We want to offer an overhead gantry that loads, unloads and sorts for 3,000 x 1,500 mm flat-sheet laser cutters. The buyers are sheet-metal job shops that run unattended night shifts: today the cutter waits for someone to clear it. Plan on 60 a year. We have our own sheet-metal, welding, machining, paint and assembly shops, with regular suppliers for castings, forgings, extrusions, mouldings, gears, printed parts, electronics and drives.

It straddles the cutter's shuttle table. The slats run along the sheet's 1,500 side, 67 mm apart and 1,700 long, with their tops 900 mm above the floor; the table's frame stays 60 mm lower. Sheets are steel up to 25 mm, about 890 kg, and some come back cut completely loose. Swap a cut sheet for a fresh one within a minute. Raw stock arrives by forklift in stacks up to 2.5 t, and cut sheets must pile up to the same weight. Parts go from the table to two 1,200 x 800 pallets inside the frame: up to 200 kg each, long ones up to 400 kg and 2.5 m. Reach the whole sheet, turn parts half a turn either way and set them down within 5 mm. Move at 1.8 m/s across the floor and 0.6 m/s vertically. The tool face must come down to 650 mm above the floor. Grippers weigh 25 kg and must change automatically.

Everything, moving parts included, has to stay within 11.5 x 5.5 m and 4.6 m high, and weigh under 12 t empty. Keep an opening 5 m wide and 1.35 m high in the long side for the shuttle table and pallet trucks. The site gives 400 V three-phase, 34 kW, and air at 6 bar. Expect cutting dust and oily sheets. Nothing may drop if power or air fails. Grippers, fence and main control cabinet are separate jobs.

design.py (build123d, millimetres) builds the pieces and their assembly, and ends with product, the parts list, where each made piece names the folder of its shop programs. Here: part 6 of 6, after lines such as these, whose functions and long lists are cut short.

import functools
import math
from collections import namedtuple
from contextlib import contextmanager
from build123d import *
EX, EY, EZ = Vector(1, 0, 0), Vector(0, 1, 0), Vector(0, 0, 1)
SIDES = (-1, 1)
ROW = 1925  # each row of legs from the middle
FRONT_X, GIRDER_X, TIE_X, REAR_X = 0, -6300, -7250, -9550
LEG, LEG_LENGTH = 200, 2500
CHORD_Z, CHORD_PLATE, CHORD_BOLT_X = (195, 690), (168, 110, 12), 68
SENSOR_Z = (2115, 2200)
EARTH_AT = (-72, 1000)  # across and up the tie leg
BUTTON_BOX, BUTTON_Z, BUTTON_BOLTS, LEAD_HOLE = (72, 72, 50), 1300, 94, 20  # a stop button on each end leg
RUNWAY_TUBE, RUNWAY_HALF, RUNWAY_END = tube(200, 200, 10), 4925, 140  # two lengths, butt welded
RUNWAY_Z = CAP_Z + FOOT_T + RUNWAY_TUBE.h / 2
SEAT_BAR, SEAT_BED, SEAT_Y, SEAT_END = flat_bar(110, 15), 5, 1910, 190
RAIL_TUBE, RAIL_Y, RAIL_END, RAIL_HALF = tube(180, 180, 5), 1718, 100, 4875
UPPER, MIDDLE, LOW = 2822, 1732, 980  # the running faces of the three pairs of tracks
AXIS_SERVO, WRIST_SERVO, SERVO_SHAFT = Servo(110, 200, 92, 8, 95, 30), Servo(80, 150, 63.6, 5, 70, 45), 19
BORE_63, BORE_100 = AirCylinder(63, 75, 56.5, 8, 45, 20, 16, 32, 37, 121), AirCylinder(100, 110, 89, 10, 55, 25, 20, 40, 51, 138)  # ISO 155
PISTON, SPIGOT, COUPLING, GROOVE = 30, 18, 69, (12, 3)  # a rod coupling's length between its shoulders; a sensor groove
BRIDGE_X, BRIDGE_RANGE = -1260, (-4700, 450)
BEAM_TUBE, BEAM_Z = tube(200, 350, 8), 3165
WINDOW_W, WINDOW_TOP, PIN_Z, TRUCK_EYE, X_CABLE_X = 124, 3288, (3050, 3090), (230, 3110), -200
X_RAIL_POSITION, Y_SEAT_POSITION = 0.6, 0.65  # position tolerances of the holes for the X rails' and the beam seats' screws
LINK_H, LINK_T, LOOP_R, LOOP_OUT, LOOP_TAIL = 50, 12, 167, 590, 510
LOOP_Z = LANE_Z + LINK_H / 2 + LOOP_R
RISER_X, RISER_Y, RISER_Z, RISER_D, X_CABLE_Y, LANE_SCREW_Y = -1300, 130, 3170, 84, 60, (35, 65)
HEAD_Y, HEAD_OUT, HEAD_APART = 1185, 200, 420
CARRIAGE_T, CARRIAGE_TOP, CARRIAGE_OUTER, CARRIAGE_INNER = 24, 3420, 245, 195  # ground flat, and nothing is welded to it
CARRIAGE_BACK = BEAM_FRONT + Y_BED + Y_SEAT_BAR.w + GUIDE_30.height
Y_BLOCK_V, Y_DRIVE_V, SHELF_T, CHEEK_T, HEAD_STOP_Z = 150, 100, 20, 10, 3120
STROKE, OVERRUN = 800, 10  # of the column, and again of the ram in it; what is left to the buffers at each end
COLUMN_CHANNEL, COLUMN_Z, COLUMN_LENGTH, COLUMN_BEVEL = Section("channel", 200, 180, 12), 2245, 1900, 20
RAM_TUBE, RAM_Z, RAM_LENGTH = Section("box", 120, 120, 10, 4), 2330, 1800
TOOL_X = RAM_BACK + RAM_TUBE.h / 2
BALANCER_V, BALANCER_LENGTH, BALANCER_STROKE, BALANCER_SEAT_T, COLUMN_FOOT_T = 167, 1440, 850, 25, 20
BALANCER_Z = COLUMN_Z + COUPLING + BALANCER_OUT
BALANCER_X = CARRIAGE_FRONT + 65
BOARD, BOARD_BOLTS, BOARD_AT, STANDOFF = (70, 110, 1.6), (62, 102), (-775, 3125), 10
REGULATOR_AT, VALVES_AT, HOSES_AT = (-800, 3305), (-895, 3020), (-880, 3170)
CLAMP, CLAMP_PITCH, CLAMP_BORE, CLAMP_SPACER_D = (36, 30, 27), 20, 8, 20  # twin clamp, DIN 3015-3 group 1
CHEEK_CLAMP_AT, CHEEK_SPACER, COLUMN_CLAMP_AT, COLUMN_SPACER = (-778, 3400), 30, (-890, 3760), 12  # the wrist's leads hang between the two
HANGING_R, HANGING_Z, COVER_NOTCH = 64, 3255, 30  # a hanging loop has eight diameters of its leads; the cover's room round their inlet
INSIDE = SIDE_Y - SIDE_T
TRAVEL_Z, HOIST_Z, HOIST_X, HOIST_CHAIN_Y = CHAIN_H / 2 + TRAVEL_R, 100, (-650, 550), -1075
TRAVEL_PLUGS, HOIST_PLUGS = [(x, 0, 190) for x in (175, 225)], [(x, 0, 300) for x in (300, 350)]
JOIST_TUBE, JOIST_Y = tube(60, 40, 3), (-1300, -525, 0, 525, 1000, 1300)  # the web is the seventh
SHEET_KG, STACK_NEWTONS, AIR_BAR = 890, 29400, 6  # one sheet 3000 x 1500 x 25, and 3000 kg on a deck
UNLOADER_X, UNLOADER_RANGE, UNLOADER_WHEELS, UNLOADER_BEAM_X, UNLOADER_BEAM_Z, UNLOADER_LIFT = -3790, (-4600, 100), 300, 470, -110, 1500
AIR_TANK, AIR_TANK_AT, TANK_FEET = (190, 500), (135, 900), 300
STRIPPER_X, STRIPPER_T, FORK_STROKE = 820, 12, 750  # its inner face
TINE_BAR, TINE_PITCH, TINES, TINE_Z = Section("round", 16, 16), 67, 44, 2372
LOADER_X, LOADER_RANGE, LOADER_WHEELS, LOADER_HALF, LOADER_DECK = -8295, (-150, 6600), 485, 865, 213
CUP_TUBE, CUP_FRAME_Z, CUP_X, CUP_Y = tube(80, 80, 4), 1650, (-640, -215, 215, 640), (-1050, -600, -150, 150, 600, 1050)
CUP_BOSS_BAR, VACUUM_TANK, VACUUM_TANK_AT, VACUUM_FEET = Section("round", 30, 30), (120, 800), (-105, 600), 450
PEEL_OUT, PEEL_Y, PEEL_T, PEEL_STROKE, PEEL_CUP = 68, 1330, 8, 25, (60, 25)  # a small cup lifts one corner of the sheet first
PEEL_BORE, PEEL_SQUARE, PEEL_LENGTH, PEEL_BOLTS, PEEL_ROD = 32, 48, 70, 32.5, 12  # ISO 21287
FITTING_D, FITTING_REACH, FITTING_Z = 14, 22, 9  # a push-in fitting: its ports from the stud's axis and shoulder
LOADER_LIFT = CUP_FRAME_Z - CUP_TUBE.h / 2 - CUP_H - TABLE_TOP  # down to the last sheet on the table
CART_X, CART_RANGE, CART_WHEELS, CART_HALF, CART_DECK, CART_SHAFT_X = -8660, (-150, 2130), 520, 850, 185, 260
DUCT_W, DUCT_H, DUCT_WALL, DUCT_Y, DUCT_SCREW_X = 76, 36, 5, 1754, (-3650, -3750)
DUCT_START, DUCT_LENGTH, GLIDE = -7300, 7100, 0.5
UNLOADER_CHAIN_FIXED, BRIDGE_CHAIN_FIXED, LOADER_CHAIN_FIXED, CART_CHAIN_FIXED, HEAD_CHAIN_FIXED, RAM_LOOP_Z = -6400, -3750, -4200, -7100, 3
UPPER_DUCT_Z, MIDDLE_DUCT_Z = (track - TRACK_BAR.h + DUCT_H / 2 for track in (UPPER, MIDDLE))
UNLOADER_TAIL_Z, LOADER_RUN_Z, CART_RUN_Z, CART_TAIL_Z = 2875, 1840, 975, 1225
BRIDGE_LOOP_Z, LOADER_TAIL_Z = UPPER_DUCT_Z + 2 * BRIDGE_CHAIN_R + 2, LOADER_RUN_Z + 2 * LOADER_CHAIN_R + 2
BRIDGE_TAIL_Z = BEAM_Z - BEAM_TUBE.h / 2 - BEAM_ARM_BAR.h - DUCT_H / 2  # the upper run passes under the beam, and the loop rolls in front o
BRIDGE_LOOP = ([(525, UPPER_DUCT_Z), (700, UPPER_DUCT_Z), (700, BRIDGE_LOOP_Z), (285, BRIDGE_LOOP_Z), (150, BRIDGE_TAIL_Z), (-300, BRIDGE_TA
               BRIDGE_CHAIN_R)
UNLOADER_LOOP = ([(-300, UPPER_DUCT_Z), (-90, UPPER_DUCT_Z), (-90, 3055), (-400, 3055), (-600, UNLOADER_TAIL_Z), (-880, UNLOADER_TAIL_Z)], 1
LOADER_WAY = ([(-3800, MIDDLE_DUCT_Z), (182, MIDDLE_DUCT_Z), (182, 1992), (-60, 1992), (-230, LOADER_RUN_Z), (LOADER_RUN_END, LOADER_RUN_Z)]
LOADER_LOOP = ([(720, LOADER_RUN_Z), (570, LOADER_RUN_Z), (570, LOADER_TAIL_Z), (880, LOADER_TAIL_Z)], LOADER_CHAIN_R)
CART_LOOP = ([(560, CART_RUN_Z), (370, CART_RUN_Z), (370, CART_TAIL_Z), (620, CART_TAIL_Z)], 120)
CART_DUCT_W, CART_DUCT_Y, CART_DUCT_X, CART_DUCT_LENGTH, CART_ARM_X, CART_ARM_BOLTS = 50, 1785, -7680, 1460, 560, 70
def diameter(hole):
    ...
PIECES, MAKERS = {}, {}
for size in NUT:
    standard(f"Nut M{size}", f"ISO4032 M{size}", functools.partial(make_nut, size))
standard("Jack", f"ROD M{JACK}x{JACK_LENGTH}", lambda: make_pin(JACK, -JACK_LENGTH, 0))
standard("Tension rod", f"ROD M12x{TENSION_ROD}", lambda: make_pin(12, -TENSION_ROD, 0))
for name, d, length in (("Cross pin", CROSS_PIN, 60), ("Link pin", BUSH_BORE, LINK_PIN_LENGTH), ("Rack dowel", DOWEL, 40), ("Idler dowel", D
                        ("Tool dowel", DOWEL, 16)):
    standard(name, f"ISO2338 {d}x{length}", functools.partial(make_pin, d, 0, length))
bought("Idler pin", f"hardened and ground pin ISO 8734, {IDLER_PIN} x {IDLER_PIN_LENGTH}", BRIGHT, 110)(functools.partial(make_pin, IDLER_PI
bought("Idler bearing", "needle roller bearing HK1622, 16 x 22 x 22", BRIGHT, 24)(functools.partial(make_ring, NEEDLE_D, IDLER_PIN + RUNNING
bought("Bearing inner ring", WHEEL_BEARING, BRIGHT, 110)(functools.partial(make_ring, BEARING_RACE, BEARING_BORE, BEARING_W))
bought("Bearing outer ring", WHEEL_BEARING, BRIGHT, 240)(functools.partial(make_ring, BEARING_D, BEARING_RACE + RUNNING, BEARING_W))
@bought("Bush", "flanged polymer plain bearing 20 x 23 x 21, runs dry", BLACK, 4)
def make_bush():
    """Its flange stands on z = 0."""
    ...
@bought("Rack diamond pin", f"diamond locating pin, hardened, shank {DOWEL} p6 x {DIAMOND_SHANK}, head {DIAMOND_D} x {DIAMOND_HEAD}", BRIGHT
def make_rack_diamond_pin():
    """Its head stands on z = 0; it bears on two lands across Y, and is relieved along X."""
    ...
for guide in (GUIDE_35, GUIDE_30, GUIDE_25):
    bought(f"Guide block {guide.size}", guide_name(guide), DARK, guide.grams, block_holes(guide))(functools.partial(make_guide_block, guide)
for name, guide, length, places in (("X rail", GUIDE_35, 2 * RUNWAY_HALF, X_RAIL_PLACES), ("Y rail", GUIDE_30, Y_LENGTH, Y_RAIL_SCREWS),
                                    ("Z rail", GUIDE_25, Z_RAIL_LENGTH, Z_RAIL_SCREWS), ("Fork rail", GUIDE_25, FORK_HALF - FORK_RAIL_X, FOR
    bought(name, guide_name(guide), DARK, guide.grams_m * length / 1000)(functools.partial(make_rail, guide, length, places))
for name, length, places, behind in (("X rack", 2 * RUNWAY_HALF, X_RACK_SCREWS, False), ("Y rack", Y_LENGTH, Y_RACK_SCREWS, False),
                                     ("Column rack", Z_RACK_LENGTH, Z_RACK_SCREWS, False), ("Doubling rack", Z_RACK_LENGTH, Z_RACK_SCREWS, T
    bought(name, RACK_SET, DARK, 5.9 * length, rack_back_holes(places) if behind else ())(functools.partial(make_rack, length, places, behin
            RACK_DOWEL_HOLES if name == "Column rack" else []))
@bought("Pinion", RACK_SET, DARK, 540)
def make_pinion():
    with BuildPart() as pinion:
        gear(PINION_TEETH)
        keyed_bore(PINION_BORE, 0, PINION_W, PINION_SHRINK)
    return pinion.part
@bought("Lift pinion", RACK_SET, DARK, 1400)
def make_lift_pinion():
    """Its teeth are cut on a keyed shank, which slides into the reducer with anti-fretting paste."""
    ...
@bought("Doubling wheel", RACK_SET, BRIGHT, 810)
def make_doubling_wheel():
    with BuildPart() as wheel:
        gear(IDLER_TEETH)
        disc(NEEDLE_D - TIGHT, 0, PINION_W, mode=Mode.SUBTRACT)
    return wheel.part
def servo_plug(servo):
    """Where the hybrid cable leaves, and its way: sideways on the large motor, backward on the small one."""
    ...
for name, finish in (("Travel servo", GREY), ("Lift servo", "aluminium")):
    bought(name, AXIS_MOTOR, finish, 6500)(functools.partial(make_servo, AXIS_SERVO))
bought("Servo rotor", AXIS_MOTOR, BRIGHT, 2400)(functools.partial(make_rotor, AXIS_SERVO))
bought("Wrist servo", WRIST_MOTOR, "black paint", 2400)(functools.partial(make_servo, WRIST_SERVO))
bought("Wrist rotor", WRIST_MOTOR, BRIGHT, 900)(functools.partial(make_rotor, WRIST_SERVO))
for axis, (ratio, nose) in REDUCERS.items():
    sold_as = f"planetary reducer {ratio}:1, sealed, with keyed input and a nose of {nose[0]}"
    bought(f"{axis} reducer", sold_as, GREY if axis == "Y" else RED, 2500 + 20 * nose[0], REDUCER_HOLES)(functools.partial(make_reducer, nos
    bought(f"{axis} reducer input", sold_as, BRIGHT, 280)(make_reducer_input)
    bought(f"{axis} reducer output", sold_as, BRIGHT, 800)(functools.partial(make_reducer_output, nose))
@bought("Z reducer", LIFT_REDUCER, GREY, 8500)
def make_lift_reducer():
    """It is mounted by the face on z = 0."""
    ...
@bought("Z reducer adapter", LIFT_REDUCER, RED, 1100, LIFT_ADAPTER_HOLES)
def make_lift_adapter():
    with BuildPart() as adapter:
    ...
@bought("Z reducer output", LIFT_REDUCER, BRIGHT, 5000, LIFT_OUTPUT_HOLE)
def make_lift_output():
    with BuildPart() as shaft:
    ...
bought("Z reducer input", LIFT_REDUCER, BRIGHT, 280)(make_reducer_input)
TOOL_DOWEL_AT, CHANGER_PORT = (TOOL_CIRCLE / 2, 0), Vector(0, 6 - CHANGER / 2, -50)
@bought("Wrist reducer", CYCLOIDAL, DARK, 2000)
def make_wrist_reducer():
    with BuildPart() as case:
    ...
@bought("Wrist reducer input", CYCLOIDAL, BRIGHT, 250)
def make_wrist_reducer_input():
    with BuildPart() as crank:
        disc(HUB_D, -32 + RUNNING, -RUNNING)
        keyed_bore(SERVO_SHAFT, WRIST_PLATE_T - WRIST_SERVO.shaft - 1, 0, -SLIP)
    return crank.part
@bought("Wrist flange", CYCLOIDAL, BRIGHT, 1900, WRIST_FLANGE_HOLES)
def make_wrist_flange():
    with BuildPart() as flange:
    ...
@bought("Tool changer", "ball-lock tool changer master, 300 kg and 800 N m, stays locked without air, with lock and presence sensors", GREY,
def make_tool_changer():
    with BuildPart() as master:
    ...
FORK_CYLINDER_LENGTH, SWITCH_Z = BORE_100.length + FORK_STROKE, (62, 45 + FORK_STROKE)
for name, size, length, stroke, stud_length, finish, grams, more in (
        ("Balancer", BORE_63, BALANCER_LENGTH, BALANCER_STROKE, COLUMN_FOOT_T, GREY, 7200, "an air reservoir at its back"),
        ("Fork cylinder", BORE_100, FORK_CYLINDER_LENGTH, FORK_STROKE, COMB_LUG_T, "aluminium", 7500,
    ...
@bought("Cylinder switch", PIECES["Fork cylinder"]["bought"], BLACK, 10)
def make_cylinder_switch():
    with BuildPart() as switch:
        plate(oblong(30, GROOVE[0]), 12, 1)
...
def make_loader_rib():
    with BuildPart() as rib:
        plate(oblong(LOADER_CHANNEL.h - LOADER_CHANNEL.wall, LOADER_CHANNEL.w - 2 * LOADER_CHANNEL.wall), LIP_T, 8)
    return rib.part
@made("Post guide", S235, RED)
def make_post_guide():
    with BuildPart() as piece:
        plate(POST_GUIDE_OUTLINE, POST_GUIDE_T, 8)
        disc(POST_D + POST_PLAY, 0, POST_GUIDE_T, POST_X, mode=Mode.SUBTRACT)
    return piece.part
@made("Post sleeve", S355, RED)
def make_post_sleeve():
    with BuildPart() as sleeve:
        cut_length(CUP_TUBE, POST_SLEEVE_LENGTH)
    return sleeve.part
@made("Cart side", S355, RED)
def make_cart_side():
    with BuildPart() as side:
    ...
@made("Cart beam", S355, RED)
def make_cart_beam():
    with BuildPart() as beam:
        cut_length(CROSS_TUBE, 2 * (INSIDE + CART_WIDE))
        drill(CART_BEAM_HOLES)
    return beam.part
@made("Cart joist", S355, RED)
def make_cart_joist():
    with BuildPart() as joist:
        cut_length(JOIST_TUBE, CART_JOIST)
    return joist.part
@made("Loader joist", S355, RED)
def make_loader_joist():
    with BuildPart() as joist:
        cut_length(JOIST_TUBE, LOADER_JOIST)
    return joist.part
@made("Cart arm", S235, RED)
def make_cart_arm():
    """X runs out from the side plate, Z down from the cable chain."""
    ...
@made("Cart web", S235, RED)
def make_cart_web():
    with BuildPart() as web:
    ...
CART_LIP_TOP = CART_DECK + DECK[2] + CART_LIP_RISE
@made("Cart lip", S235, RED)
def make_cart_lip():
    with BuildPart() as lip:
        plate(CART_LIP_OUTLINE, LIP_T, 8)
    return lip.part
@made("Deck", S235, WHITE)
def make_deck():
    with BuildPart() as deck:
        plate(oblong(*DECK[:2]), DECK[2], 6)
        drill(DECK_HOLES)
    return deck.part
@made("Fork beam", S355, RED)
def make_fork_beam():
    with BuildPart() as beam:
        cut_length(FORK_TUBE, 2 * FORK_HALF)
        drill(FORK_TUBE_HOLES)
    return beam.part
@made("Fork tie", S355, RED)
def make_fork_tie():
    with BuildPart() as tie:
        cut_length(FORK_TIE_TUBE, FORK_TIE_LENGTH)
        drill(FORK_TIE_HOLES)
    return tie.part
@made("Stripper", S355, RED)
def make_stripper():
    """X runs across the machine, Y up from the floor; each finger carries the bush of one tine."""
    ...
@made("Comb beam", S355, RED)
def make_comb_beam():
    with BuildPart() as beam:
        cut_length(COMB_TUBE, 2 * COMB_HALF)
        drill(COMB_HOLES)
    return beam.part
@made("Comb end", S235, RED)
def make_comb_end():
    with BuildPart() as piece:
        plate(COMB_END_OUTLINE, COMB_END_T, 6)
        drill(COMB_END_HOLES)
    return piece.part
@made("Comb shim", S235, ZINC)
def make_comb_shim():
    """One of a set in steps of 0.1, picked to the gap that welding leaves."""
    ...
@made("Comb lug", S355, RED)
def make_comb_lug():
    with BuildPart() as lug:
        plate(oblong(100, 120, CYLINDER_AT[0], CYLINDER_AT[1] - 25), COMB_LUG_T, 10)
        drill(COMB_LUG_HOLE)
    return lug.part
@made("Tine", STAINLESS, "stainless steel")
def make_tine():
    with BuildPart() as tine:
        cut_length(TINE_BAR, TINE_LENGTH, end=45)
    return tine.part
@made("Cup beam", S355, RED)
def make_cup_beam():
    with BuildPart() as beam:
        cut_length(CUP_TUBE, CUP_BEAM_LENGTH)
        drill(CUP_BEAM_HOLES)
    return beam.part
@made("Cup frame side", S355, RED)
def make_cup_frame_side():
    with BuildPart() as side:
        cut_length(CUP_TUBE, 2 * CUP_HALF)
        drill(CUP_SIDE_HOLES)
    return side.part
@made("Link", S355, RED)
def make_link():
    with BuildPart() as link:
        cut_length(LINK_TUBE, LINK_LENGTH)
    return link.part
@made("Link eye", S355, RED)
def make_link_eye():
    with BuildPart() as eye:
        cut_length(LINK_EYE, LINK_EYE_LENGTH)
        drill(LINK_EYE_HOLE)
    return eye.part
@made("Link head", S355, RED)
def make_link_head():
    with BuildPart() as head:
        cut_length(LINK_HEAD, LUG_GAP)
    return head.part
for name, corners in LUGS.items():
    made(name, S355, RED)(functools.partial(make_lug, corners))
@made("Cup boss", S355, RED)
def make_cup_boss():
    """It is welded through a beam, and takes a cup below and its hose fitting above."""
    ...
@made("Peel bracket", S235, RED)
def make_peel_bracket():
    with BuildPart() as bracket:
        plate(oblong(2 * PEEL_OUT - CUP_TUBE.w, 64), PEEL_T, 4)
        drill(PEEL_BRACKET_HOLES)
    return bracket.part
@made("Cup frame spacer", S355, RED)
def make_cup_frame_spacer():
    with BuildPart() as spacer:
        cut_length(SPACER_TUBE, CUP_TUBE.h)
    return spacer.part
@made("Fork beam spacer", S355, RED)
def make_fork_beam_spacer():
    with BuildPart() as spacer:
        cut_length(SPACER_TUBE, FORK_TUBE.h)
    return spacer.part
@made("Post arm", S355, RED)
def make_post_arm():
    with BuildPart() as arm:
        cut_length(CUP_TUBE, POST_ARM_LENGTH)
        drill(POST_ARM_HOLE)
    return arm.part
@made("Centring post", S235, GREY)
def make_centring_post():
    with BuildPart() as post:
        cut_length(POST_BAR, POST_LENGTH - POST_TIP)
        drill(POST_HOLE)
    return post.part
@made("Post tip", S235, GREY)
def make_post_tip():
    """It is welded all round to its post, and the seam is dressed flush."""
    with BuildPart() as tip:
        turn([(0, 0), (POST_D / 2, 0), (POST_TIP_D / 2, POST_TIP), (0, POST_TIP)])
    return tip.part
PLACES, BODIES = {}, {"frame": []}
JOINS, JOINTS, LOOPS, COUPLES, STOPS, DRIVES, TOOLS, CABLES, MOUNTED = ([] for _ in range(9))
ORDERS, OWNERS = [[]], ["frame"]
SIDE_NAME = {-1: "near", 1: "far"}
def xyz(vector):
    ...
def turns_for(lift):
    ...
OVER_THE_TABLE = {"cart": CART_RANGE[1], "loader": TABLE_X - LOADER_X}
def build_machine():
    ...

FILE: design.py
def copies(piece):
    return [place * MAKERS[piece]() for place in PLACES[piece]]

# ---- Cables and hoses
TRUNK, POWER, DAISY, SERVO_CABLE, WRIST_CABLE, BUS, LEAD, EARTH, MAIN_HOSE, HOSE, GREASE_TUBE = 16, 12, 10, 11, 8, 7, 5, 8, 12, 8, 4
TOOL_LINE = 8  # two air tubes and the tool changer's sensor lead in one sleeve
FEEDS = ((POWER, "black rubber", 1), (MAIN_HOSE, "dark grey plastic", -1))  # each long chain carries one of both, side by side
COIL_R, COIL_SPARE, WRIST_COIL_R, WRIST_COIL_Z, WRIST_TURNS = 40, 1.6, 72, (2290, 2254), 4
FEED_APART, GAP_Y = 17, (ROW - RUNWAY_TUBE.w / 2 + RAIL_Y + RAIL_TUBE.w / 2) / 2
Bend = namedtuple("Bend", "at r")


def route(d, *legs, finish="black rubber"):
    """A cable along straight runs, rounded at each corner; legs: a body's name, then its points, and so on."""
    points = []
    for leg in legs:
        if isinstance(leg, str):
            owner = leg
        else:
            points += [(owner, Vector(p.at), p.r) if isinstance(p, Bend) else (owner, Vector(p), 3.1 * d) for p in leg]
    ways = [(b[1] - a[1]).normalized() for a, b in zip(points, points[1:])]
    through = []
    for (owner, at, r), before, after in zip(points, ways[:1] + ways, ways + ways[-1:]):
        reach = r * math.tan(math.radians(before.get_angle(after)) / 2)
        for spot, way in ((at - before * reach, before), (at + after * reach, after)):
            if not through or (spot - Vector(through[-1][1])).length > 1.5:
                through.append([owner, xyz(spot), xyz(way)])
    CABLES.append({"d": d, "finish": finish, "through": through})


def along_loop(loop, x, y):
    line, r = loop
    return [Bend((x + u, y, z), r) for u, z in line]


def leaving(copy, gland, length):
    at, way = copy.at(gland[0]), copy.way(gland[1])
    return [at, at + way * length]


def coil(x, y, top, bottom, r, turns):
    """Clockwise and downward about an upright axis; it starts and ends on its +X side, heading toward -Y."""
    corners = [(r, -r), (-r, -r), (-r, r), (r, r)] * turns
    return [Bend((x + u, y + v, top + (bottom - top) * (k + 0.5) / len(corners)), r) for k, (u, v) in enumerate(corners)]


def motor_plug(motor, k):
    return leaving(motor, ((HOIST_PLUGS if motor.startswith("Hoist") else TRAVEL_PLUGS)[k], EZ), 90)


def ramp(plug, over, way):
    """From a motor's plug up to the height at which cables cross the shafts; way: along X."""
    return plug + [Vector(plug[1].X + way * 130, plug[1].Y, over)]


def up_to_the_chain(x, s, y):
    """Between a runway and its rail, and into the lying part of a long chain."""
    return [(x, s * GAP_Y, 2300), (x, s * GAP_Y, UPPER_DUCT_Z), (x + 120, s * GAP_Y, UPPER_DUCT_Z), (DUCT_START - 60, y, UPPER_DUCT_Z)]


def wire_hoist(name, lifted, lift, over, hoist, motor, socket, x, hose):
    """The geared motors are wired one from the other; a coiled lead and a coiled hose go down at x to the valves' socket."""
    route(DAISY, name, ramp(motor_plug(hoist, 1), over, 1) + ramp(motor_plug(motor, 0), over, -1)[::-1])
    top, bottom = over - 25, socket.Z + 45
    turns = math.ceil(COIL_SPARE * (lift + top - bottom) / (2 * math.pi * COIL_R))
    plug = motor_plug(hoist, 0)
    lead = plug + [(plug[1].X, plug[1].Y + 40, over), (plug[1].X, 25, over), (x + COIL_R, 25, over)]
    for d, finish, y, start, port in ((LEAD, "black rubber", -70, lead, socket),
                                      (MAIN_HOSE, "dark grey plastic", 120, hose + [(x + COIL_R, 220, over)], socket + Vector(6, 25, 0))):
        wound = coil(x, y, top, bottom, COIL_R, turns)
        half = len(wound) // 2
        tail = ([(x + COIL_R, y - 55, bottom - 5), (x - 30, y - 55, port.Z), (port.X + 35, port.Y, port.Z)] if y < 0
                else [(x + COIL_R, port.Y, port.Z + 4), (port.X + 40, port.Y, port.Z)])
        route(d, name, start + wound[:half], lifted, wound[half:] + tail + [port], finish=finish)


def into_box(box, gland, y, z, way):
    """From under a chain arm, round its end and into the terminal box."""
    inlet = leaving(box, gland, 80)
    return [(inlet[0].X - way * 120, y, z), (inlet[1].X, y, z - 12)] + inlet[::-1]


def wire_unloader(glands, box, motor, hoist, tank, island, cylinders):
    over = UPPER + 190
    for (d, finish, t), gland in zip(FEEDS, glands):
        y = -DUCT_Y + t * FEED_APART
        route(d, "frame", gland + [(gland[1].X - 200 + 15 * t, gland[1].Y, 1950)] + up_to_the_chain(-7640 + 15 * t, -1, y)
              + [(UNLOADER_CHAIN_FIXED, y, UPPER_DUCT_Z)],
              "unloader", along_loop(UNLOADER_LOOP, UNLOADER_X, y) + into_box(box, TERMINAL_GLANDS[(1 + t) // 2], y, UNLOADER_TAIL_Z, -1), finish=finish)
    power, air = leaving(box, TERMINAL_GLANDS[3], 60), leaving(box, TERMINAL_GLANDS[2], 95)
    lane = motor_plug(motor, 1)[1].Y + 40
    route(POWER, "unloader", power + [(power[1].X, lane, over + 20), (UNLOADER_X + 225, lane, over + 20), (UNLOADER_X + 225, lane, UPPER + TRAVEL_Z),
                                      motor_plug(motor, 1)[0]])
    inlet, outlet = (tank.at(t * 35, -AIR_TANK[1] / 2, AIR_TANK_Z + 50) for t in SIDES)
    route(MAIN_HOSE, "unloader", air + [(air[1].X, -1450, power[1].Z - 25), (air[1].X, inlet.Y - 110, over), inlet - EY * 110, inlet], finish="dark grey plastic")
    x, middle = UNLOADER_X - 300, island.at(0, 0, 17)
    wire_hoist("unloader", "fork frame", UNLOADER_LIFT, over, hoist, motor, middle + Vector(VALVES[0] / 2, 0, 4), x,
               [outlet, (outlet.X, 330, outlet.Z), (x + COIL_R, 330, over)])
    for s, cylinder in zip(SIDES, cylinders):  # two hoses to each cylinder's ports, and a lead to each of its switches
        side = BORE_100.square / 2
        ports = [(HOSE, (25, side, z)) for z in (FORK_CYLINDER_LENGTH - PISTON, PISTON)] + [(LEAD, (0, side + 9, z)) for z in SWITCH_Z[::-1]]
        for k, (d, spot) in enumerate(ports):
            port, start, lane = cylinder.at(*spot), middle + Vector(24 - 16 * k, s * VALVES[1] / 2, 0), s * (165 + 18 * k)
            route(d, "fork frame", [start, (start.X, lane, start.Z), (middle.X + 100, lane, start.Z), (middle.X + 100, lane, port.Z), (port.X, lane, port.Z), port],
                  finish="dark grey plastic" if d == HOSE else "black rubber")


def wire_loader(glands, box, motor, hoist, island):
    hole = Vector(LOADER_X + LOADER_CABLE_AT[0], -INSIDE, MIDDLE + LOADER_CABLE_AT[1])
    outlets = []
    for (d, finish, t), gland in zip(FEEDS, glands):
        y, z = -DUCT_Y + t * FEED_APART, MIDDLE_DUCT_Z + 62 + 8 * t
        beside = [(gland[0].X, gland[0].Y, 1450), (gland[0].X - 10 * t, -GAP_Y, 1500 + 10 * t), (gland[0].X - 10 * t, -GAP_Y, z + 20),
                  (-6000, -GAP_Y, z + 20), (-5700, -GAP_Y, z), (-5400, y, z - 8), (-5100, y, MIDDLE_DUCT_Z)]
        route(d, "frame", gland[:1] + beside + along_loop(LOADER_WAY, 0, y)[:-1] + [(LOADER_CHAIN_FIXED, y, LOADER_RUN_Z)],
              "loader", along_loop(LOADER_LOOP, LOADER_X, y) + into_box(box, TERMINAL_GLANDS[2 + (1 + t) // 2], y, LOADER_TAIL_Z, 1), finish=finish)
        out, x = leaving(box, TERMINAL_GLANDS[(1 + t) // 2], 60), hole.X - 6 * t
        outlets.append(out + [(x, -1670, out[1].Z), (x, -1670, hole.Z)])
    plug = ramp(motor_plug(motor, 1), hole.Z, 1)
    route(POWER, "loader", outlets[0] + [(hole.X - 6, plug[1].Y, hole.Z)] + plug[::-1])
    socket = island.at(VALVE_SOCKET)
    wire_hoist("loader", "cup frame", LOADER_LIFT, hole.Z, hoist, motor, socket, socket.X + 100,
               outlets[1] + [(hole.X + 6, 330, hole.Z), (socket.X + 100 + COIL_R, 330, hole.Z)])
    z, middle = CUP_FRAME_Z + CUP_TUBE.h / 2 + FITTING_Z, island.place.position.X
    for x, lane in zip(CUP_X, (48, 0, 62, 48)):  # from the valves to the first cup of each half beam, and on from cup to cup
        for s in SIDES:
            port = lambda y: Vector(LOADER_X + x, s * y, z)
            start = [(middle + math.copysign(VALVES[0] / 2, x), s * lane, z), port(lane)] if lane else [port(VALVES[1] / 2)]
            for y in CUP_Y[len(CUP_Y) // 2:]:
                route(HOSE, "cup frame", start + [port(y - FITTING_REACH / 2)], finish="dark grey plastic")
                start = [port(y + FITTING_REACH / 2)]
    back, top, corner = middle - VALVES[0] / 2, CUP_FRAME_Z + CUP_TUBE.h / 2, LOADER_X + CUP_X[0] - PEEL_OUT
    tank = Vector(middle + VACUUM_TANK_AT[0] - 10, VACUUM_TANK_AT[1] - VACUUM_TANK[1] / 2, top + VACUUM_TANK_Z - 10)
    route(HOSE, "cup frame", [tank, (tank.X, 68, tank.Z), (tank.X, 68, top + 28), (back, 68, top + 28)], finish="dark grey plastic")
    seat_z = top - CUP_TUBE.h + CUP_TUBE.r + PEEL_T
    for d, finish, y, height, s, end in ((TOOL_LINE, "dark grey plastic", 25, top + 34, 1, seat_z + PEEL_LENGTH), (LEAD, "black rubber", -65, top + 10, -1, seat_z + 14)):
        route(d, "cup frame", [(back, y, height), (back - 160, y, height), (back - 160, s * PEEL_Y, height), (corner, s * PEEL_Y, height), (corner, s * PEEL_Y, end)],
              finish=finish)


def wire_cart(gland, motor):
    y, under, hole = -CART_DUCT_Y + 14, 890, Vector(CART_X + CART_CABLE_AT[0], 0, LOW + CART_CABLE_AT[1])
    back, turn_x, plug = gland[0].X - 70, CART_DUCT_X + CART_DUCT_LENGTH / 2 + 70, ramp(motor_plug(motor, 1), hole.Z, 1)
    route(DAISY, "frame", [gland[0], (gland[0].X, gland[0].Y, under), (back, gland[0].Y, under), (back, y, under), (turn_x, y, under),
                           (turn_x, y, CART_RUN_Z), (CART_CHAIN_FIXED, y, CART_RUN_Z)],
          "cart", along_loop(CART_LOOP, CART_X, y) + [(hole.X, y, CART_TAIL_Z), (hole.X, y, hole.Z), (hole.X, plug[1].Y, hole.Z)] + plug[::-1])


def wire_bridge(glands, junction, servos):
    back = BRIDGE_X - BEAM_TUBE.w / 2
    for (d, finish, t), gland in zip(((TRUNK, *FEEDS[0][1:]), FEEDS[1]), glands):
        y, x, z = DUCT_Y - t * FEED_APART, gland[0].X, CHORD_Z[0] + 90 + 12 * t
        across = [gland[0], (x, gland[0].Y, z), (x, ROW - 60 - 12 * t, z), (x, ROW - 60 - 12 * t, 1950)]
        tail, inlet = along_loop(BRIDGE_LOOP, BRIDGE_X, y), leaving(junction, (Vector(t * GLAND_PITCH, 0, -18), -EZ), 230 + 12 * t)
        turn_x, lane_x = tail[-1].at[0] - 80 + 15 * t, back - 30 + 14 * t
        behind = [(turn_x, y, BRIDGE_TAIL_Z), (turn_x, 1560, BRIDGE_TAIL_Z), (lane_x, 1250, inlet[1].Z), (lane_x, 300, inlet[1].Z)]
        route(d, "frame", across + up_to_the_chain(-7640 + 15 * t, 1, y) + [(BRIDGE_CHAIN_FIXED, y, UPPER_DUCT_Z)], "bridge", tail + behind + inlet[::-1],
              finish=finish)
    for s, servo in servos.items():
        start, plug, x, low = junction.at(0, s * X_CABLE_Y, -18), servo.at(servo_plug(AXIS_SERVO)[0]), BRIDGE_X + X_CABLE_X, RISER_Z - 55
        route(SERVO_CABLE, "bridge", [start, (start.X, start.Y, low), (start.X, s * 300, low), (x, s * 600, X_PLUG_Z), (x, plug.Y, X_PLUG_Z), plug])


def wire_head(s, junction, y_servo, z_servo, wrist_servo, changer):
    head, column, ram, wrist = (f"{SIDE_NAME[s]} {part}" for part in ("head", "column", "ram", "wrist"))
    spot = lambda x, v, z: Vector(x, s * (HEAD_Y + v), z)
    low, high, gap = LOOP_Z - LOOP_R, LOOP_Z + LOOP_R, CARRIAGE_BACK - 9.5

    def lane(k, v, *onward):
        """From the junction box, through the beam and the head's chain, to the corner at v."""
        start, x, z = junction.at(k * GLAND_PITCH, s * RISER_Y, -18), RISER_X - 13 * k, RISER_Z + 13 * k
        rise = [start, (start.X, start.Y, z), (x, start.Y, z), (x, start.Y, low), (x, s * HEAD_CHAIN_FIXED, low)]
        return "bridge", rise, head, [Bend(spot(x, LOOP_OUT + LOOP_R, level), LOOP_R) for level in (low, high)] + [spot(x, v, high), *onward]

    def down_the_ram(t, over, aside=0):
        """One hanging loop, from the cheek's clamp to the column's, takes the column's stroke; a second, in front of the ram, takes the ram's."""
        fixed = lambda z: spot(CHEEK_CLAMP_AT[0] - t * CLAMP_PITCH / 2, CARRIAGE_OUTER - CHEEK_SPACER - CLAMP[2] / 2, z)
        moving = lambda z: spot(x, COLUMN_CHANNEL.w / 2 + COLUMN_SPACER + CLAMP[2] / 2, z)
        x, front, top = COLUMN_CLAMP_AT[0] - t * CLAMP_PITCH / 2, TOOL_X + RAM_TUBE.h / 2 + 38 + 6 * t, COLUMN_CABLE_Z + 6 * t
        down = RAM_TUBE.w / 2 + 14
        up = down - 2 * HANGING_R - 2
        return ([fixed(over), fixed(CHEEK_CLAMP_AT[1] - CLAMP[1])],
                column, [Bend(leg(HANGING_Z), HANGING_R) for leg in (fixed, moving)]
                + [moving(top), spot(x, down, top), spot(front, down, top), spot(front, down, top - 100)],
                ram, [Bend(spot(front, v, RAM_LOOP_Z), HANGING_R) for v in (down, up)]
                + [spot(front, up, RAM_CABLE_Z - 200), (front, s * HEAD_Y + aside, RAM_CABLE_Z - 80)])

    y_plug, z_plug = leaving(y_servo, servo_plug(AXIS_SERVO), 60), leaving(z_servo, servo_plug(AXIS_SERVO), 45)
    route(SERVO_CABLE, *lane(0, -35, *y_plug[::-1]))
    route(SERVO_CABLE, *lane(1, -60, spot(gap, -60, high), spot(gap, -30, 3500), spot(gap, -30, z_plug[1].Z), *z_plug[::-1]))
    to_servo = [(TOOL_X + RAM_TUBE.h / 2 + 44, s * HEAD_Y, RAM_CABLE_Z), (TOOL_X, s * HEAD_Y, RAM_CABLE_Z), wrist_servo.at(servo_plug(WRIST_SERVO)[0])]
    over_the_shelf = [spot(x, v, 3480) for x, v in ((RISER_X - 26, -110), (-1072, -110), (-1072, CARRIAGE_OUTER - 10), (-900, CARRIAGE_OUTER - 10))]
    route(WRIST_CABLE, *lane(2, -110, *over_the_shelf), *down_the_ram(1, 3480), to_servo)
    inside, outside, board = CARRIAGE_OUTER - 25, CARRIAGE_OUTER + CHEEK_T + 25, CARRIAGE_OUTER + CHEEK_T + STANDOFF
    route(BUS, *lane(-1, 20, spot(-1170, 20, high + 10), spot(-1100, inside, high + 10), spot(-1000, inside, high + 10), spot(-1000, inside, 3200),
                     spot(BOARD_AT[0] - 6, inside, 3200), spot(BOARD_AT[0] - 6, inside, BOARD_AT[1]), spot(BOARD_AT[0] - 6, board, BOARD_AT[1])))
    route(LEAD, head, [spot(BOARD_AT[0] + 6, v, BOARD_AT[1]) for v in (board, inside)]
          + [spot(x, inside, VALVES_AT[1]) for x in (BOARD_AT[0] + 6, VALVES_AT[0] + VALVES[0] / 2)])
    port, (hole_x, hole_z) = REGULATOR_AT[0] - 30, HOSES_AT
    route(HOSE, *lane(-2, 45, spot(-1185, 45, high - 5), spot(-1130, outside, high - 5), spot(-900, outside, 3520), spot(-900, outside, REGULATOR_AT[1] + 15),
                      spot(port, outside, REGULATOR_AT[1] + 15)), finish="dark grey plastic")
    through_cheek = lambda x, v, z: [spot(port, v, z), spot(x, v, z), spot(x, v, hole_z)]
    inlet = BALANCER_Z + PISTON  # the hoses keep inside the carriage's outline, clear of the unloader's track
    route(HOSE, head, through_cheek(hole_x - 6, outside + 20, REGULATOR_AT[1]) + [spot(hole_x - 6, BALANCER_V, z) for z in (hole_z, inlet)]
          + [spot(BALANCER_X + BORE_63.square / 2, BALANCER_V, inlet)], finish="dark grey plastic")
    route(HOSE, head, through_cheek(hole_x + 6, outside + 2, REGULATOR_AT[1] - 15) + [spot(hole_x + 6, inside - 4, z) for z in (hole_z, VALVES_AT[1] + VALVES[1] / 2)],
          finish="dark grey plastic")
    x, y, mouth = TOOL_X + RAM_TUBE.h / 2 + 32, s * HEAD_Y + 10, changer.at(CHANGER_PORT)
    in_the_ram = [(x, y, RAM_CABLE_Z), (TOOL_X + 20, y, RAM_CABLE_Z), (TOOL_X + 20, y, RAM_OUTLET_Z), (x, y, RAM_OUTLET_Z), (x, y + 60, 2400), (x, y + 60, WRIST_COIL_Z[0])]
    wound = coil(TOOL_X, s * HEAD_Y, *WRIST_COIL_Z, WRIST_COIL_R, WRIST_TURNS)  # loose turns take up the wrist's range
    near = s * HEAD_Y - WRIST_COIL_R - 9
    to_changer = [Bend((TOOL_X + WRIST_COIL_R, near, WRIST_COIL_Z[1] - 4), 45), (TOOL_X, near, WRIST_COIL_Z[1] - 4), (TOOL_X, near, mouth.Z), mouth]
    valve = VALVES_AT[0] - 25
    route(TOOL_LINE, head, [spot(valve, inside, z) for z in (VALVES_AT[1] + VALVES[1] / 2, 3495)], *down_the_ram(-1, 3495, 10),
          in_the_ram + wound[:8], wrist, wound[8:] + to_changer, finish="dark grey plastic")


def wire_sensors(gland, probe):
    """The leads of the barriers and the stop buttons run inside legs and runways; all share one gland."""
    low = lambda k: 33 + 6 * k
    home = lambda k: [(gland.X + 4 * (k - 3) + dx, gland.Y + 3 * (-1) ** k, z) for dx, z in ((-90, low(k)), (-90, 300), (0, 450), (0, gland.Z))]

    def from_the_girder_leg(k, s, x, y):
        across = [(TIE_X + 300, y, low(k)), (TIE_X + 300, gland.Y, low(k))] if s > 0 else [(GIRDER_X - 250, gland.Y, low(k))]
        return [(x, y, low(k)), *across, *home(k)]

    for k, (s, z) in enumerate((s, z) for s in SIDES for z in SENSOR_Z):
        x = GIRDER_X + (12 if z == SENSOR_Z[0] else -12)
        route(LEAD, "frame", [(GIRDER_X + LEG / 2, s * ROW, z), (x, s * ROW, z)] + from_the_girder_leg(k, s, x, s * ROW))
    start = probe.place.position
    route(LEAD, "frame", [start, (start.X, start.Y, low(4)), (TIE_X - 320, start.Y, low(4)), (TIE_X - 320, gland.Y, low(4))] + home(4))
    up_a_leg = lambda x, y, z: [(x - LEG / 2, y, BUTTON_Z), (x, y, BUTTON_Z), (x, y, z)]
    for k, s in enumerate(SIDES, 5):  # the two buttons of a side lie in series
        y = s * ROW + 6
        route(LEAD, "frame", up_a_leg(FRONT_X, y - 9, RUNWAY_Z) + up_a_leg(REAR_X, y - 9, RUNWAY_Z)[::-1])
        route(LEAD, "frame", up_a_leg(REAR_X, y, RUNWAY_Z) + [(GIRDER_X, y, RUNWAY_Z)] + from_the_girder_leg(k, s, GIRDER_X, y))


def wire_earth():
    x, y = TIE_X - LEG / 2 - 14, EARTH_AT[0] - ROW
    route(EARTH, "frame", [(x, CONNECTOR_Y - ROW - CONNECTOR[1] / 2 + 1.5, CONNECTOR_Z), (x, y, CONNECTOR_Z), (x, y, EARTH_AT[1] + 5)], finish="green plastic")


def wire_up(connector, probe, cart, loader, unloader, junction, x_servos, heads):
    glands = [leaving(connector, gland, 150) for gland in CONNECTOR_GLANDS]  # four point down and four up
    wire_sensors(glands[0][0], probe)
    wire_earth()
    wire_cart(glands[1], cart)
    wire_bridge(glands[2:4], junction, x_servos)
    wire_unloader(glands[4:6][::-1], *unloader)
    wire_loader(glands[6:8][::-1], *loader)
    for s, parts in heads.items():
        wire_head(s, junction, *parts)


COMBS, COLUMNS, HOISTS = ("front comb", "rear comb"), ("near column", "far column"), ("loader hoist", "unloader hoist")
DOWN_TO_THE_CART = TINE_Z - TINE_BAR.w / 2 - LOW - CART_LIP_TOP - 2
SHOW = [{"move": move, "seconds": seconds} for seconds, move in (
    (0.5, {"unloader hoist": turns_for(UNLOADER_LIFT), **OVER_THE_TABLE}),
    (0.4, {"loader hoist": turns_for(LOADER_LIFT), **dict.fromkeys(COMBS, FORK_STROKE)}),
    (0.1, {"peel cup": PEEL_STROKE}),
    (0.5, {**dict.fromkeys(HOISTS, 0), "peel cup": 0}),
    (0.7, {"unloader": UNLOADER_RANGE[0], "loader": UNLOADER_X - LOADER_X, "cart": UNLOADER_X + UNLOADER_RANGE[0] - CART_X}),
    (0.4, {"loader hoist": turns_for(600), "unloader hoist": turns_for(DOWN_TO_THE_CART)}),
    (0.3, dict.fromkeys(COMBS, 0)),
    (0.4, dict.fromkeys(HOISTS, 0)),
    (0.8, {"loader": 0, "cart": 0, "bridge": -2900, "near head": 1100, "far head": 300}),
    (0.4, dict.fromkeys(COLUMNS, -500)),
    (0.4, dict.fromkeys(COLUMNS, 0)),
    (0.8, {"bridge": 200, "near head": 200, "far head": 1100, "near wrist": 180, "far wrist": -180}),
    (0.5, dict.fromkeys(COLUMNS, -STROKE)))]


def true_to_pitch(holes, position):
    return {"general": "ISO 2768-mK", "features": [{"at": xyz(h.at + h.along * h.depth / 2), "d": diameter(h), "position": position} for h in holes]}


# Long rows whose mates can't be opened are measured from one end, so that their pitches don't add up.
TOLERANCES = {"Beam": true_to_pitch(BEAM_SEAT_HOLES, Y_SEAT_POSITION), "Beam seat": true_to_pitch(Y_SEAT_SCREW_HOLES, Y_SEAT_POSITION),
              **{f"{kind} seat": true_to_pitch(bar_holes(SEAT_BAR, SEAT_Y, start, RUNWAY_HALF, SEAT_ROWS[:1]), X_RAIL_POSITION)
                 for kind, start in zip(("Front", "Rear"), SEAT_STARTS)}}

if __name__ == "__main__":
    build_machine()
    assembly = Compound(children=[
        *copies("Long floor plate"),  # Long floor plate
        *copies("Jack"),  # Jack
        *copies("Nut M20"),  # Nut M20
        *copies("Long foot plate"),  # Long foot plate
        *copies("End leg"),  # End leg
        *copies("Outrigger"),  # Outrigger
        *copies("Leg cap"),  # Leg cap
        *copies("Pad"),  # Pad
        *copies("Stop button"),  # Stop button
        *copies("Screw M5x12"),  # Screw M5x12
        *copies("Square floor plate"),  # Square floor plate
        *copies("Tie leg"),  # Tie leg
        *copies("Rung"),  # Rung
        *copies("Girder leg"),  # Girder leg
        *copies("Brace"),  # Brace
        *copies("Ladder cap"),  # Ladder cap
        *copies("Square foot plate"),  # Square foot plate
        *copies("Chord pad"),  # Chord pad
        *copies("Grommet 60"),  # Grommet 60
        *copies("Light barrier"),  # Light barrier
        *copies("Earth stud"),  # Earth stud
        *copies("Chord"),  # Chord
        *copies("Chord plate"),  # Chord plate
        *copies("Lattice bar"),  # Lattice bar
        *copies("Saddle"),  # Saddle
        *copies("Screw M12x25"),  # Screw M12x25
        *copies("Table sheet"),  # Table sheet
        *copies("Table beam"),  # Table beam
        *copies("Table side"),  # Table side
        *copies("Table leg"),  # Table leg
        *copies("Table foot"),  # Table foot
        *copies("Table beam cap"),  # Table beam cap
        *copies("Bearer"),  # Bearer
        *copies("Stack stop"),  # Stack stop
        *copies("Bearer cap"),  # Bearer cap
        *copies("Probe bracket"),  # Probe bracket
        *copies("Screw M5x10"),  # Screw M5x10
        *copies("Stack probe"),  # Stack probe
        *copies("Nut M12"),  # Nut M12
        *copies("Connector box"),  # Connector box
        *copies("Screw M6x12"),  # Screw M6x12
        *copies("Cart bracket"),  # Cart bracket
        *copies("Cart gusset"),  # Cart gusset
        *copies("Screw M12x20"),  # Screw M12x20
        *copies("Cart rail"),  # Cart rail
        *copies("Cart track"),  # Cart track
        *copies("Rail foot"),  # Rail foot
        *copies("Rail cap"),  # Rail cap
        *copies("Cart tray"),  # Cart tray
        *copies("Hanger"),  # Hanger
        *copies("Spring seat"),  # Spring seat
        *copies("Flange screw M12x20"),  # Flange screw M12x20
        *copies("Cart chain"),  # Cart chain
        *copies("Screw M10x25"),  # Screw M10x25
        *copies("Chain roller"),  # Chain roller
        *copies("Screw M10x40"),  # Screw M10x40
        *copies("Tension rod"),  # Tension rod
        *copies("Tension spring"),  # Tension spring
        *copies("End washer"),  # End washer
        *copies("End stop"),  # End stop
        *copies("Screw M8x65"),  # Screw M8x65
        *copies("Large buffer"),  # Large buffer
        *copies("Cart chain run"),  # Cart chain run
        *copies("Countersunk screw M5x10"),  # Countersunk screw M5x10
        *copies("Cart web"),  # Cart web
        *copies("Cart beam"),  # Cart beam
        *copies("Cart side"),  # Cart side
        *copies("Axle"),  # Axle
        *copies("Cart joist"),  # Cart joist
        *copies("Cart arm"),  # Cart arm
        *copies("Cart lip"),  # Cart lip
        *copies("Grommet 30"),  # Grommet 30
        *copies("Cart shaft"),  # Cart shaft
        *copies("Travel gearmotor"),  # Travel gearmotor
        *copies("Travel hollow shaft"),  # Travel hollow shaft
        *copies("Cross pin"),  # Cross pin
        *copies("Flange bearing"),  # Flange bearing
        *copies("Flange bearing ring"),  # Flange bearing ring
        *copies("Screw M12x30"),  # Screw M12x30
        *copies("Travel sprocket"),  # Travel sprocket
        *copies("Wheel"),  # Wheel
        *copies("Bearing inner ring"),  # Bearing inner ring
        *copies("Bearing outer ring"),  # Bearing outer ring
        *copies("Bearing sleeve"),  # Bearing sleeve
        *copies("Wheel guard"),  # Wheel guard
        *copies("Guard roof"),  # Guard roof
        *copies("Screw M8x12"),  # Screw M8x12
        *copies("Cart chain loop"),  # Cart chain loop
        *copies("Screw M8x25"),  # Screw M8x25
        *copies("Deck"),  # Deck
        *copies("Button screw M5x10"),  # Button screw M5x10
        *copies("Rail bracket"),  # Rail bracket
        *copies("Rail gusset"),  # Rail gusset
        *copies("Front rail"),  # Front rail
        *copies("Front track"),  # Front track
        *copies("Trough side"),  # Trough side
        *copies("Rear rail"),  # Rear rail
        *copies("Rear track"),  # Rear track
        *copies("Shelf post"),  # Shelf post
        *copies("Front chain shelf"),  # Front chain shelf
        *copies("Rear chain shelf"),  # Rear chain shelf
        *copies("Track chain"),  # Track chain
        *copies("Loader chain run"),  # Loader chain run
        *copies("Loader web"),  # Loader web
        *copies("Loader rear beam"),  # Loader rear beam
        *copies("Loader front beam"),  # Loader front beam
        *copies("Loader side"),  # Loader side
        *copies("Loader joist"),  # Loader joist
        *copies("Loader rib"),  # Loader rib
        *copies("Post guide"),  # Post guide
        *copies("Post sleeve"),  # Post sleeve
        *copies("Loader lip"),  # Loader lip
        *copies("Arm post"),  # Arm post
        *copies("Chain arm"),  # Chain arm
        *copies("Travel shaft"),  # Travel shaft
        *copies("Driving shaft"),  # Driving shaft
        *copies("Hoist gearmotor"),  # Hoist gearmotor
        *copies("Hoist hollow shaft"),  # Hoist hollow shaft
        *copies("Hoist sprocket"),  # Hoist sprocket
        *copies("Drum"),  # Drum
        *copies("Driven shaft"),  # Driven shaft
        *copies("Hoist chain"),  # Hoist chain
        *copies("Loader chain loop"),  # Loader chain loop
        *copies("Terminal box"),  # Terminal box
        *copies("Screw M6x16"),  # Screw M6x16
        *copies("Cup frame side"),  # Cup frame side
        *copies("Cup beam"),  # Cup beam
        *copies("Cup frame spacer"),  # Cup frame spacer
        *copies("Cup boss"),  # Cup boss
        *copies("Peel bracket"),  # Peel bracket
        *copies("Post arm"),  # Post arm
        *copies("Centring post"),  # Centring post
        *copies("Post tip"),  # Post tip
        *copies("Screw M12x100"),  # Screw M12x100
        *copies("Suction cup"),  # Suction cup
        *copies("Hose tee"),  # Hose tee
        *copies("Hose elbow"),  # Hose elbow
        *copies("Vacuum unit"),  # Vacuum unit
        *copies("Vacuum tank"),  # Vacuum tank
        *copies("Sheet sensor"),  # Sheet sensor
        *copies("Peel cylinder"),  # Peel cylinder
        *copies("Peel rod"),  # Peel rod
        *copies("Screw M6x20"),  # Screw M6x20
        *copies("Peel cup"),  # Peel cup
        *copies("Cup rope end"),  # Cup rope end
        *copies("Long chain run"),  # Long chain run
        *copies("Unloader web"),  # Unloader web
        *copies("Unloader beam"),  # Unloader beam
        *copies("Unloader side"),  # Unloader side
        *copies("Unloader tie"),  # Unloader tie
        *copies("Tie post"),  # Tie post
        *copies("Unloader crest"),  # Unloader crest
        *copies("Tank bearer"),  # Tank bearer
        *copies("Side lug"),  # Side lug
        *copies("Rear lug"),  # Rear lug
        *copies("Air tank"),  # Air tank
        *copies("Unloader chain loop"),  # Unloader chain loop
        *copies("Fork beam"),  # Fork beam
        *copies("Fork tie"),  # Fork tie
        *copies("Fork beam spacer"),  # Fork beam spacer
        *copies("Foot lug"),  # Foot lug
        *copies("Valve island"),  # Valve island
        *copies("Fork rope end"),  # Fork rope end
        *copies("Stripper"),  # Stripper
        *copies("Bush"),  # Bush
        *copies("Fork cylinder"),  # Fork cylinder
        *copies("Fork cylinder rod"),  # Fork cylinder rod
        *copies("Cylinder switch"),  # Cylinder switch
        *copies("Screw M8x20"),  # Screw M8x20
        *copies("Fork rail"),  # Fork rail
        *copies("Guide block 25"),  # Guide block 25
        *copies("Fork cylinder coupling"),  # Fork cylinder coupling
        *copies("Comb beam"),  # Comb beam
        *copies("Comb lug"),  # Comb lug
        *copies("Tine"),  # Tine
        *copies("Comb end"),  # Comb end
        *copies("Comb shim"),  # Comb shim
        *copies("Screw M6x25"),  # Screw M6x25
        *copies("Link"),  # Link
        *copies("Link eye"),  # Link eye
        *copies("Link head"),  # Link head
        *copies("Knee lug"),  # Knee lug
        *copies("Link pin"),  # Link pin
        *copies("Front runway"),  # Front runway
        *copies("Rear runway"),  # Rear runway
        *copies("Screw M10x30"),  # Screw M10x30
        *copies("Runway bed"),  # Runway bed
        *copies("Front seat"),  # Front seat
        *copies("Flange screw M8x30"),  # Flange screw M8x30
        *copies("Rear seat"),  # Rear seat
        *copies("X rail"),  # X rail
        *copies("Screw M8x30"),  # Screw M8x30
        *copies("X rack"),  # X rack
        *copies("Guide block 35"),  # Guide block 35
        *copies("Bridge stop"),  # Bridge stop
        *copies("Screw M12x60"),  # Screw M12x60
        *copies("Bridge buffer"),  # Bridge buffer
        *copies("Beam"),  # Beam
        *copies("Beam end plate"),  # Beam end plate
        *copies("Beam facing"),  # Beam facing
        *copies("Rack seat"),  # Rack seat
        *copies("Beam arm"),  # Beam arm
        *copies("Tail arm"),  # Tail arm
        *copies("Grommet 84"),  # Grommet 84
        *copies("Beam bed"),  # Beam bed
        *copies("Beam seat"),  # Beam seat
        *copies("Countersunk screw M8x35"),  # Countersunk screw M8x35
        *copies("Y rail"),  # Y rail
        *copies("Guide block 30"),  # Guide block 30
        *copies("Y rack"),  # Y rack
        *copies("Buffer"),  # Buffer
        *copies("Chain tray"),  # Chain tray
        *copies("Head chain run"),  # Head chain run
        *copies("Junction box"),  # Junction box
        *copies("Screw M8x40"),  # Screw M8x40
        *copies("Truck"),  # Truck
        *copies("Screw M12x40"),  # Screw M12x40
        *copies("Truck shoe"),  # Truck shoe
        *copies("Truck buffer"),  # Truck buffer
        *copies("Grommet 40"),  # Grommet 40
        *copies("Mesh shim"),  # Mesh shim
        *copies("Drive bracket"),  # Drive bracket
        *copies("X reducer"),  # X reducer
        *copies("X reducer input"),  # X reducer input
        *copies("X reducer output"),  # X reducer output
        *copies("Pinion"),  # Pinion
        *copies("Screw M8x35"),  # Screw M8x35
        *copies("Travel servo"),  # Travel servo
        *copies("Servo rotor"),  # Servo rotor
        *copies("Rack oiler"),  # Rack oiler
        *copies("Screw M8x100"),  # Screw M8x100
        *copies("Bridge chain loop"),  # Bridge chain loop
        *copies("Screw M8x50"),  # Screw M8x50
        *copies("Screw M8x80"),  # Screw M8x80
        *copies("Carriage plate"),  # Carriage plate
        *copies("Shelf"),  # Shelf
        *copies("Loop bracket"),  # Loop bracket
        *copies("Flange screw M12x40"),  # Flange screw M12x40
        *copies("Cheek"),  # Cheek
        *copies("Carriage rib"),  # Carriage rib
        *copies("Lift buffer"),  # Lift buffer
        *copies("Y reducer"),  # Y reducer
        *copies("Y reducer input"),  # Y reducer input
        *copies("Y reducer output"),  # Y reducer output
        *copies("Z reducer"),  # Z reducer
        *copies("Z reducer input"),  # Z reducer input
        *copies("Z reducer output"),  # Z reducer output
        *copies("Z reducer adapter"),  # Z reducer adapter
        *copies("Lift pinion"),  # Lift pinion
        *copies("Lift servo"),  # Lift servo
        *copies("Doubling rack"),  # Doubling rack
        *copies("Column"),  # Column
        *copies("Idler pin"),  # Idler pin
        *copies("Doubling wheel"),  # Doubling wheel
        *copies("Idler bearing"),  # Idler bearing
        *copies("Idler block"),  # Idler block
        *copies("Screw M8x45"),  # Screw M8x45
        *copies("Idler dowel"),  # Idler dowel
        *copies("Packer"),  # Packer
        *copies("Ram"),  # Ram
        *copies("Z rail"),  # Z rail
        *copies("Wrist plate"),  # Wrist plate
        *copies("Wrist reducer"),  # Wrist reducer
        *copies("Wrist reducer input"),  # Wrist reducer input
        *copies("Wrist flange"),  # Wrist flange
        *copies("Screw M5x25"),  # Screw M5x25
        *copies("Wrist servo"),  # Wrist servo
        *copies("Wrist rotor"),  # Wrist rotor
        *copies("Screw M6x35"),  # Screw M6x35
        *copies("Tool dowel"),  # Tool dowel
        *copies("Tool changer"),  # Tool changer
        *copies("Ram cap"),  # Ram cap
        *copies("Countersunk screw M6x55"),  # Countersunk screw M6x55
        *copies("Column rack"),  # Column rack
        *copies("Rack dowel"),  # Rack dowel
        *copies("Rack diamond pin"),  # Rack diamond pin
        *copies("Column foot"),  # Column foot
        *copies("Balancer coupling"),  # Balancer coupling
        *copies("Column cover"),  # Column cover
        *copies("Far column cover"),  # Far column cover
        *copies("Column panel"),  # Column panel
        *copies("Button screw M8x12"),  # Button screw M8x12
        *copies("Balancer"),  # Balancer
        *copies("Balancer rod"),  # Balancer rod
        *copies("Balancer seat"),  # Balancer seat
        *copies("Standoff"),  # Standoff
        *copies("Head board"),  # Head board
        *copies("Screw M3x6"),  # Screw M3x6
        *copies("Board cover"),  # Board cover
        *copies("Screw M4x12"),  # Screw M4x12
        *copies("Regulator"),  # Regulator
        *copies("Screw M6x80"),  # Screw M6x80
        *copies("Clamp spacer 30"),  # Clamp spacer 30
        *copies("Cable clamp"),  # Cable clamp
        *copies("Screw M6x65"),  # Screw M6x65
        *copies("Clamp spacer 12"),  # Clamp spacer 12
        *copies("Screw M6x50"),  # Screw M6x50
        *copies("Head chain loop"),  # Head chain loop
        *copies("Gauge"),  # Gauge

        *copies("Rising arch post"),  # Rising arch post
        *copies("Arch knee"),  # Arch knee
        *copies("Arch bar"),  # Arch bar
        *copies("Falling arch post"),  # Falling arch post
        *copies("Arch plate"),  # Arch plate
        *copies("Screw M10x20"),  # Screw M10x20
    ])
    product = {
        "name": "Sheet loading, unloading and part-sorting gantry",
        "yearly": 60,
        "pieces": {name: PIECES[name] for name in PLACES},
        "bodies": BODIES, "joins": JOINS, "joints": JOINTS, "loops": LOOPS, "couples": COUPLES, "stops": STOPS, "drives": DRIVES, "tools": TOOLS,
        # Supply. The cabinet with the main switch and the safety controller stands apart, as do the cell's fence and light curtains; all cables end at
        #   the connector box, which fuses each outlet. Every power cable has an earth core that ends on the motor's or box's case; 16 mm2 earths the frame.
        #   400 V 3~ 20 A, by one hybrid cable of 2.5 mm2 to each carriage and on from motor to motor: the five geared motors (2.2 and 4 kW, 9 A at most),
        #     each with its own inverter, braking resistor, brake output and encoder input. A hoist's geared limit switch opens its brake circuit at both
        #     ends of the lift, and its inverter stops on the loss of torque that a slack rope brings.
        #   400 V 3~ 40 A (27 kW, and 55 A for the half second of a start), by the trunk cable of 6 mm2 to the bridge's box: its rectifier and braking
        #     resistor serve eight servo drives, and the DC link stays in the box. One hybrid cable for power, brake and encoder goes on to each of the
        #     two truck, two head and two lift servos (2.8 kW, 17 A peak) and the two wrist servos (0.75 kW, 6 A peak).
        #   24 V 20 A, in the same cables: brakes (0.8 A each); light barriers and stack probe, by leads to the connector box; the forks' valve island with
        #     the four cylinder switches, and the vacuum unit with its two vacuum switches and the double-sheet sensor, each by a coiled bus lead from its
        #     hoist's inverter; the head boards (0.4 A each), which switch their valves, read the tool sensors and report over RS-485.
        #     The unloader lifts only when all four switches agree, the loader only at 0.6 bar of vacuum and with one sheet.
        #   Air at 6 bar from the connector box, in hoses of 12: fork cylinders from the unloader's tank, the ejectors (check valves and the vacuum tank
        #     hold the sheet if air or power fails), peel cylinder, tool changers, and the balancers by their regulators.
        #   The four stop buttons open both channels of safe torque off in every drive and take the 24 V off the valves: the brakes fall in, and shut
        #     valves and pilot checks hold the combs where they are. The safety controller keeps the carriages and the bridge out of each other's way,
        #     and slows each axis to 0.15 m/s before its buffers.
        "cables": CABLES,
        "order": ORDERS[0], "show": SHOW, "stands": False, "mounted": MOUNTED,  # anchored to the floor; the anchors are left out
        "carries": [{"on": [f"{kind} joist-{k + 1}" for k in range(len(JOIST_Y))], "newtons": STACK_NEWTONS} for kind in ("Cart", "Loader")],
        "tolerances": TOLERANCES,
        "spec": {"volts": 400, "watts": 34000, "grams": 9_300_000},
    }
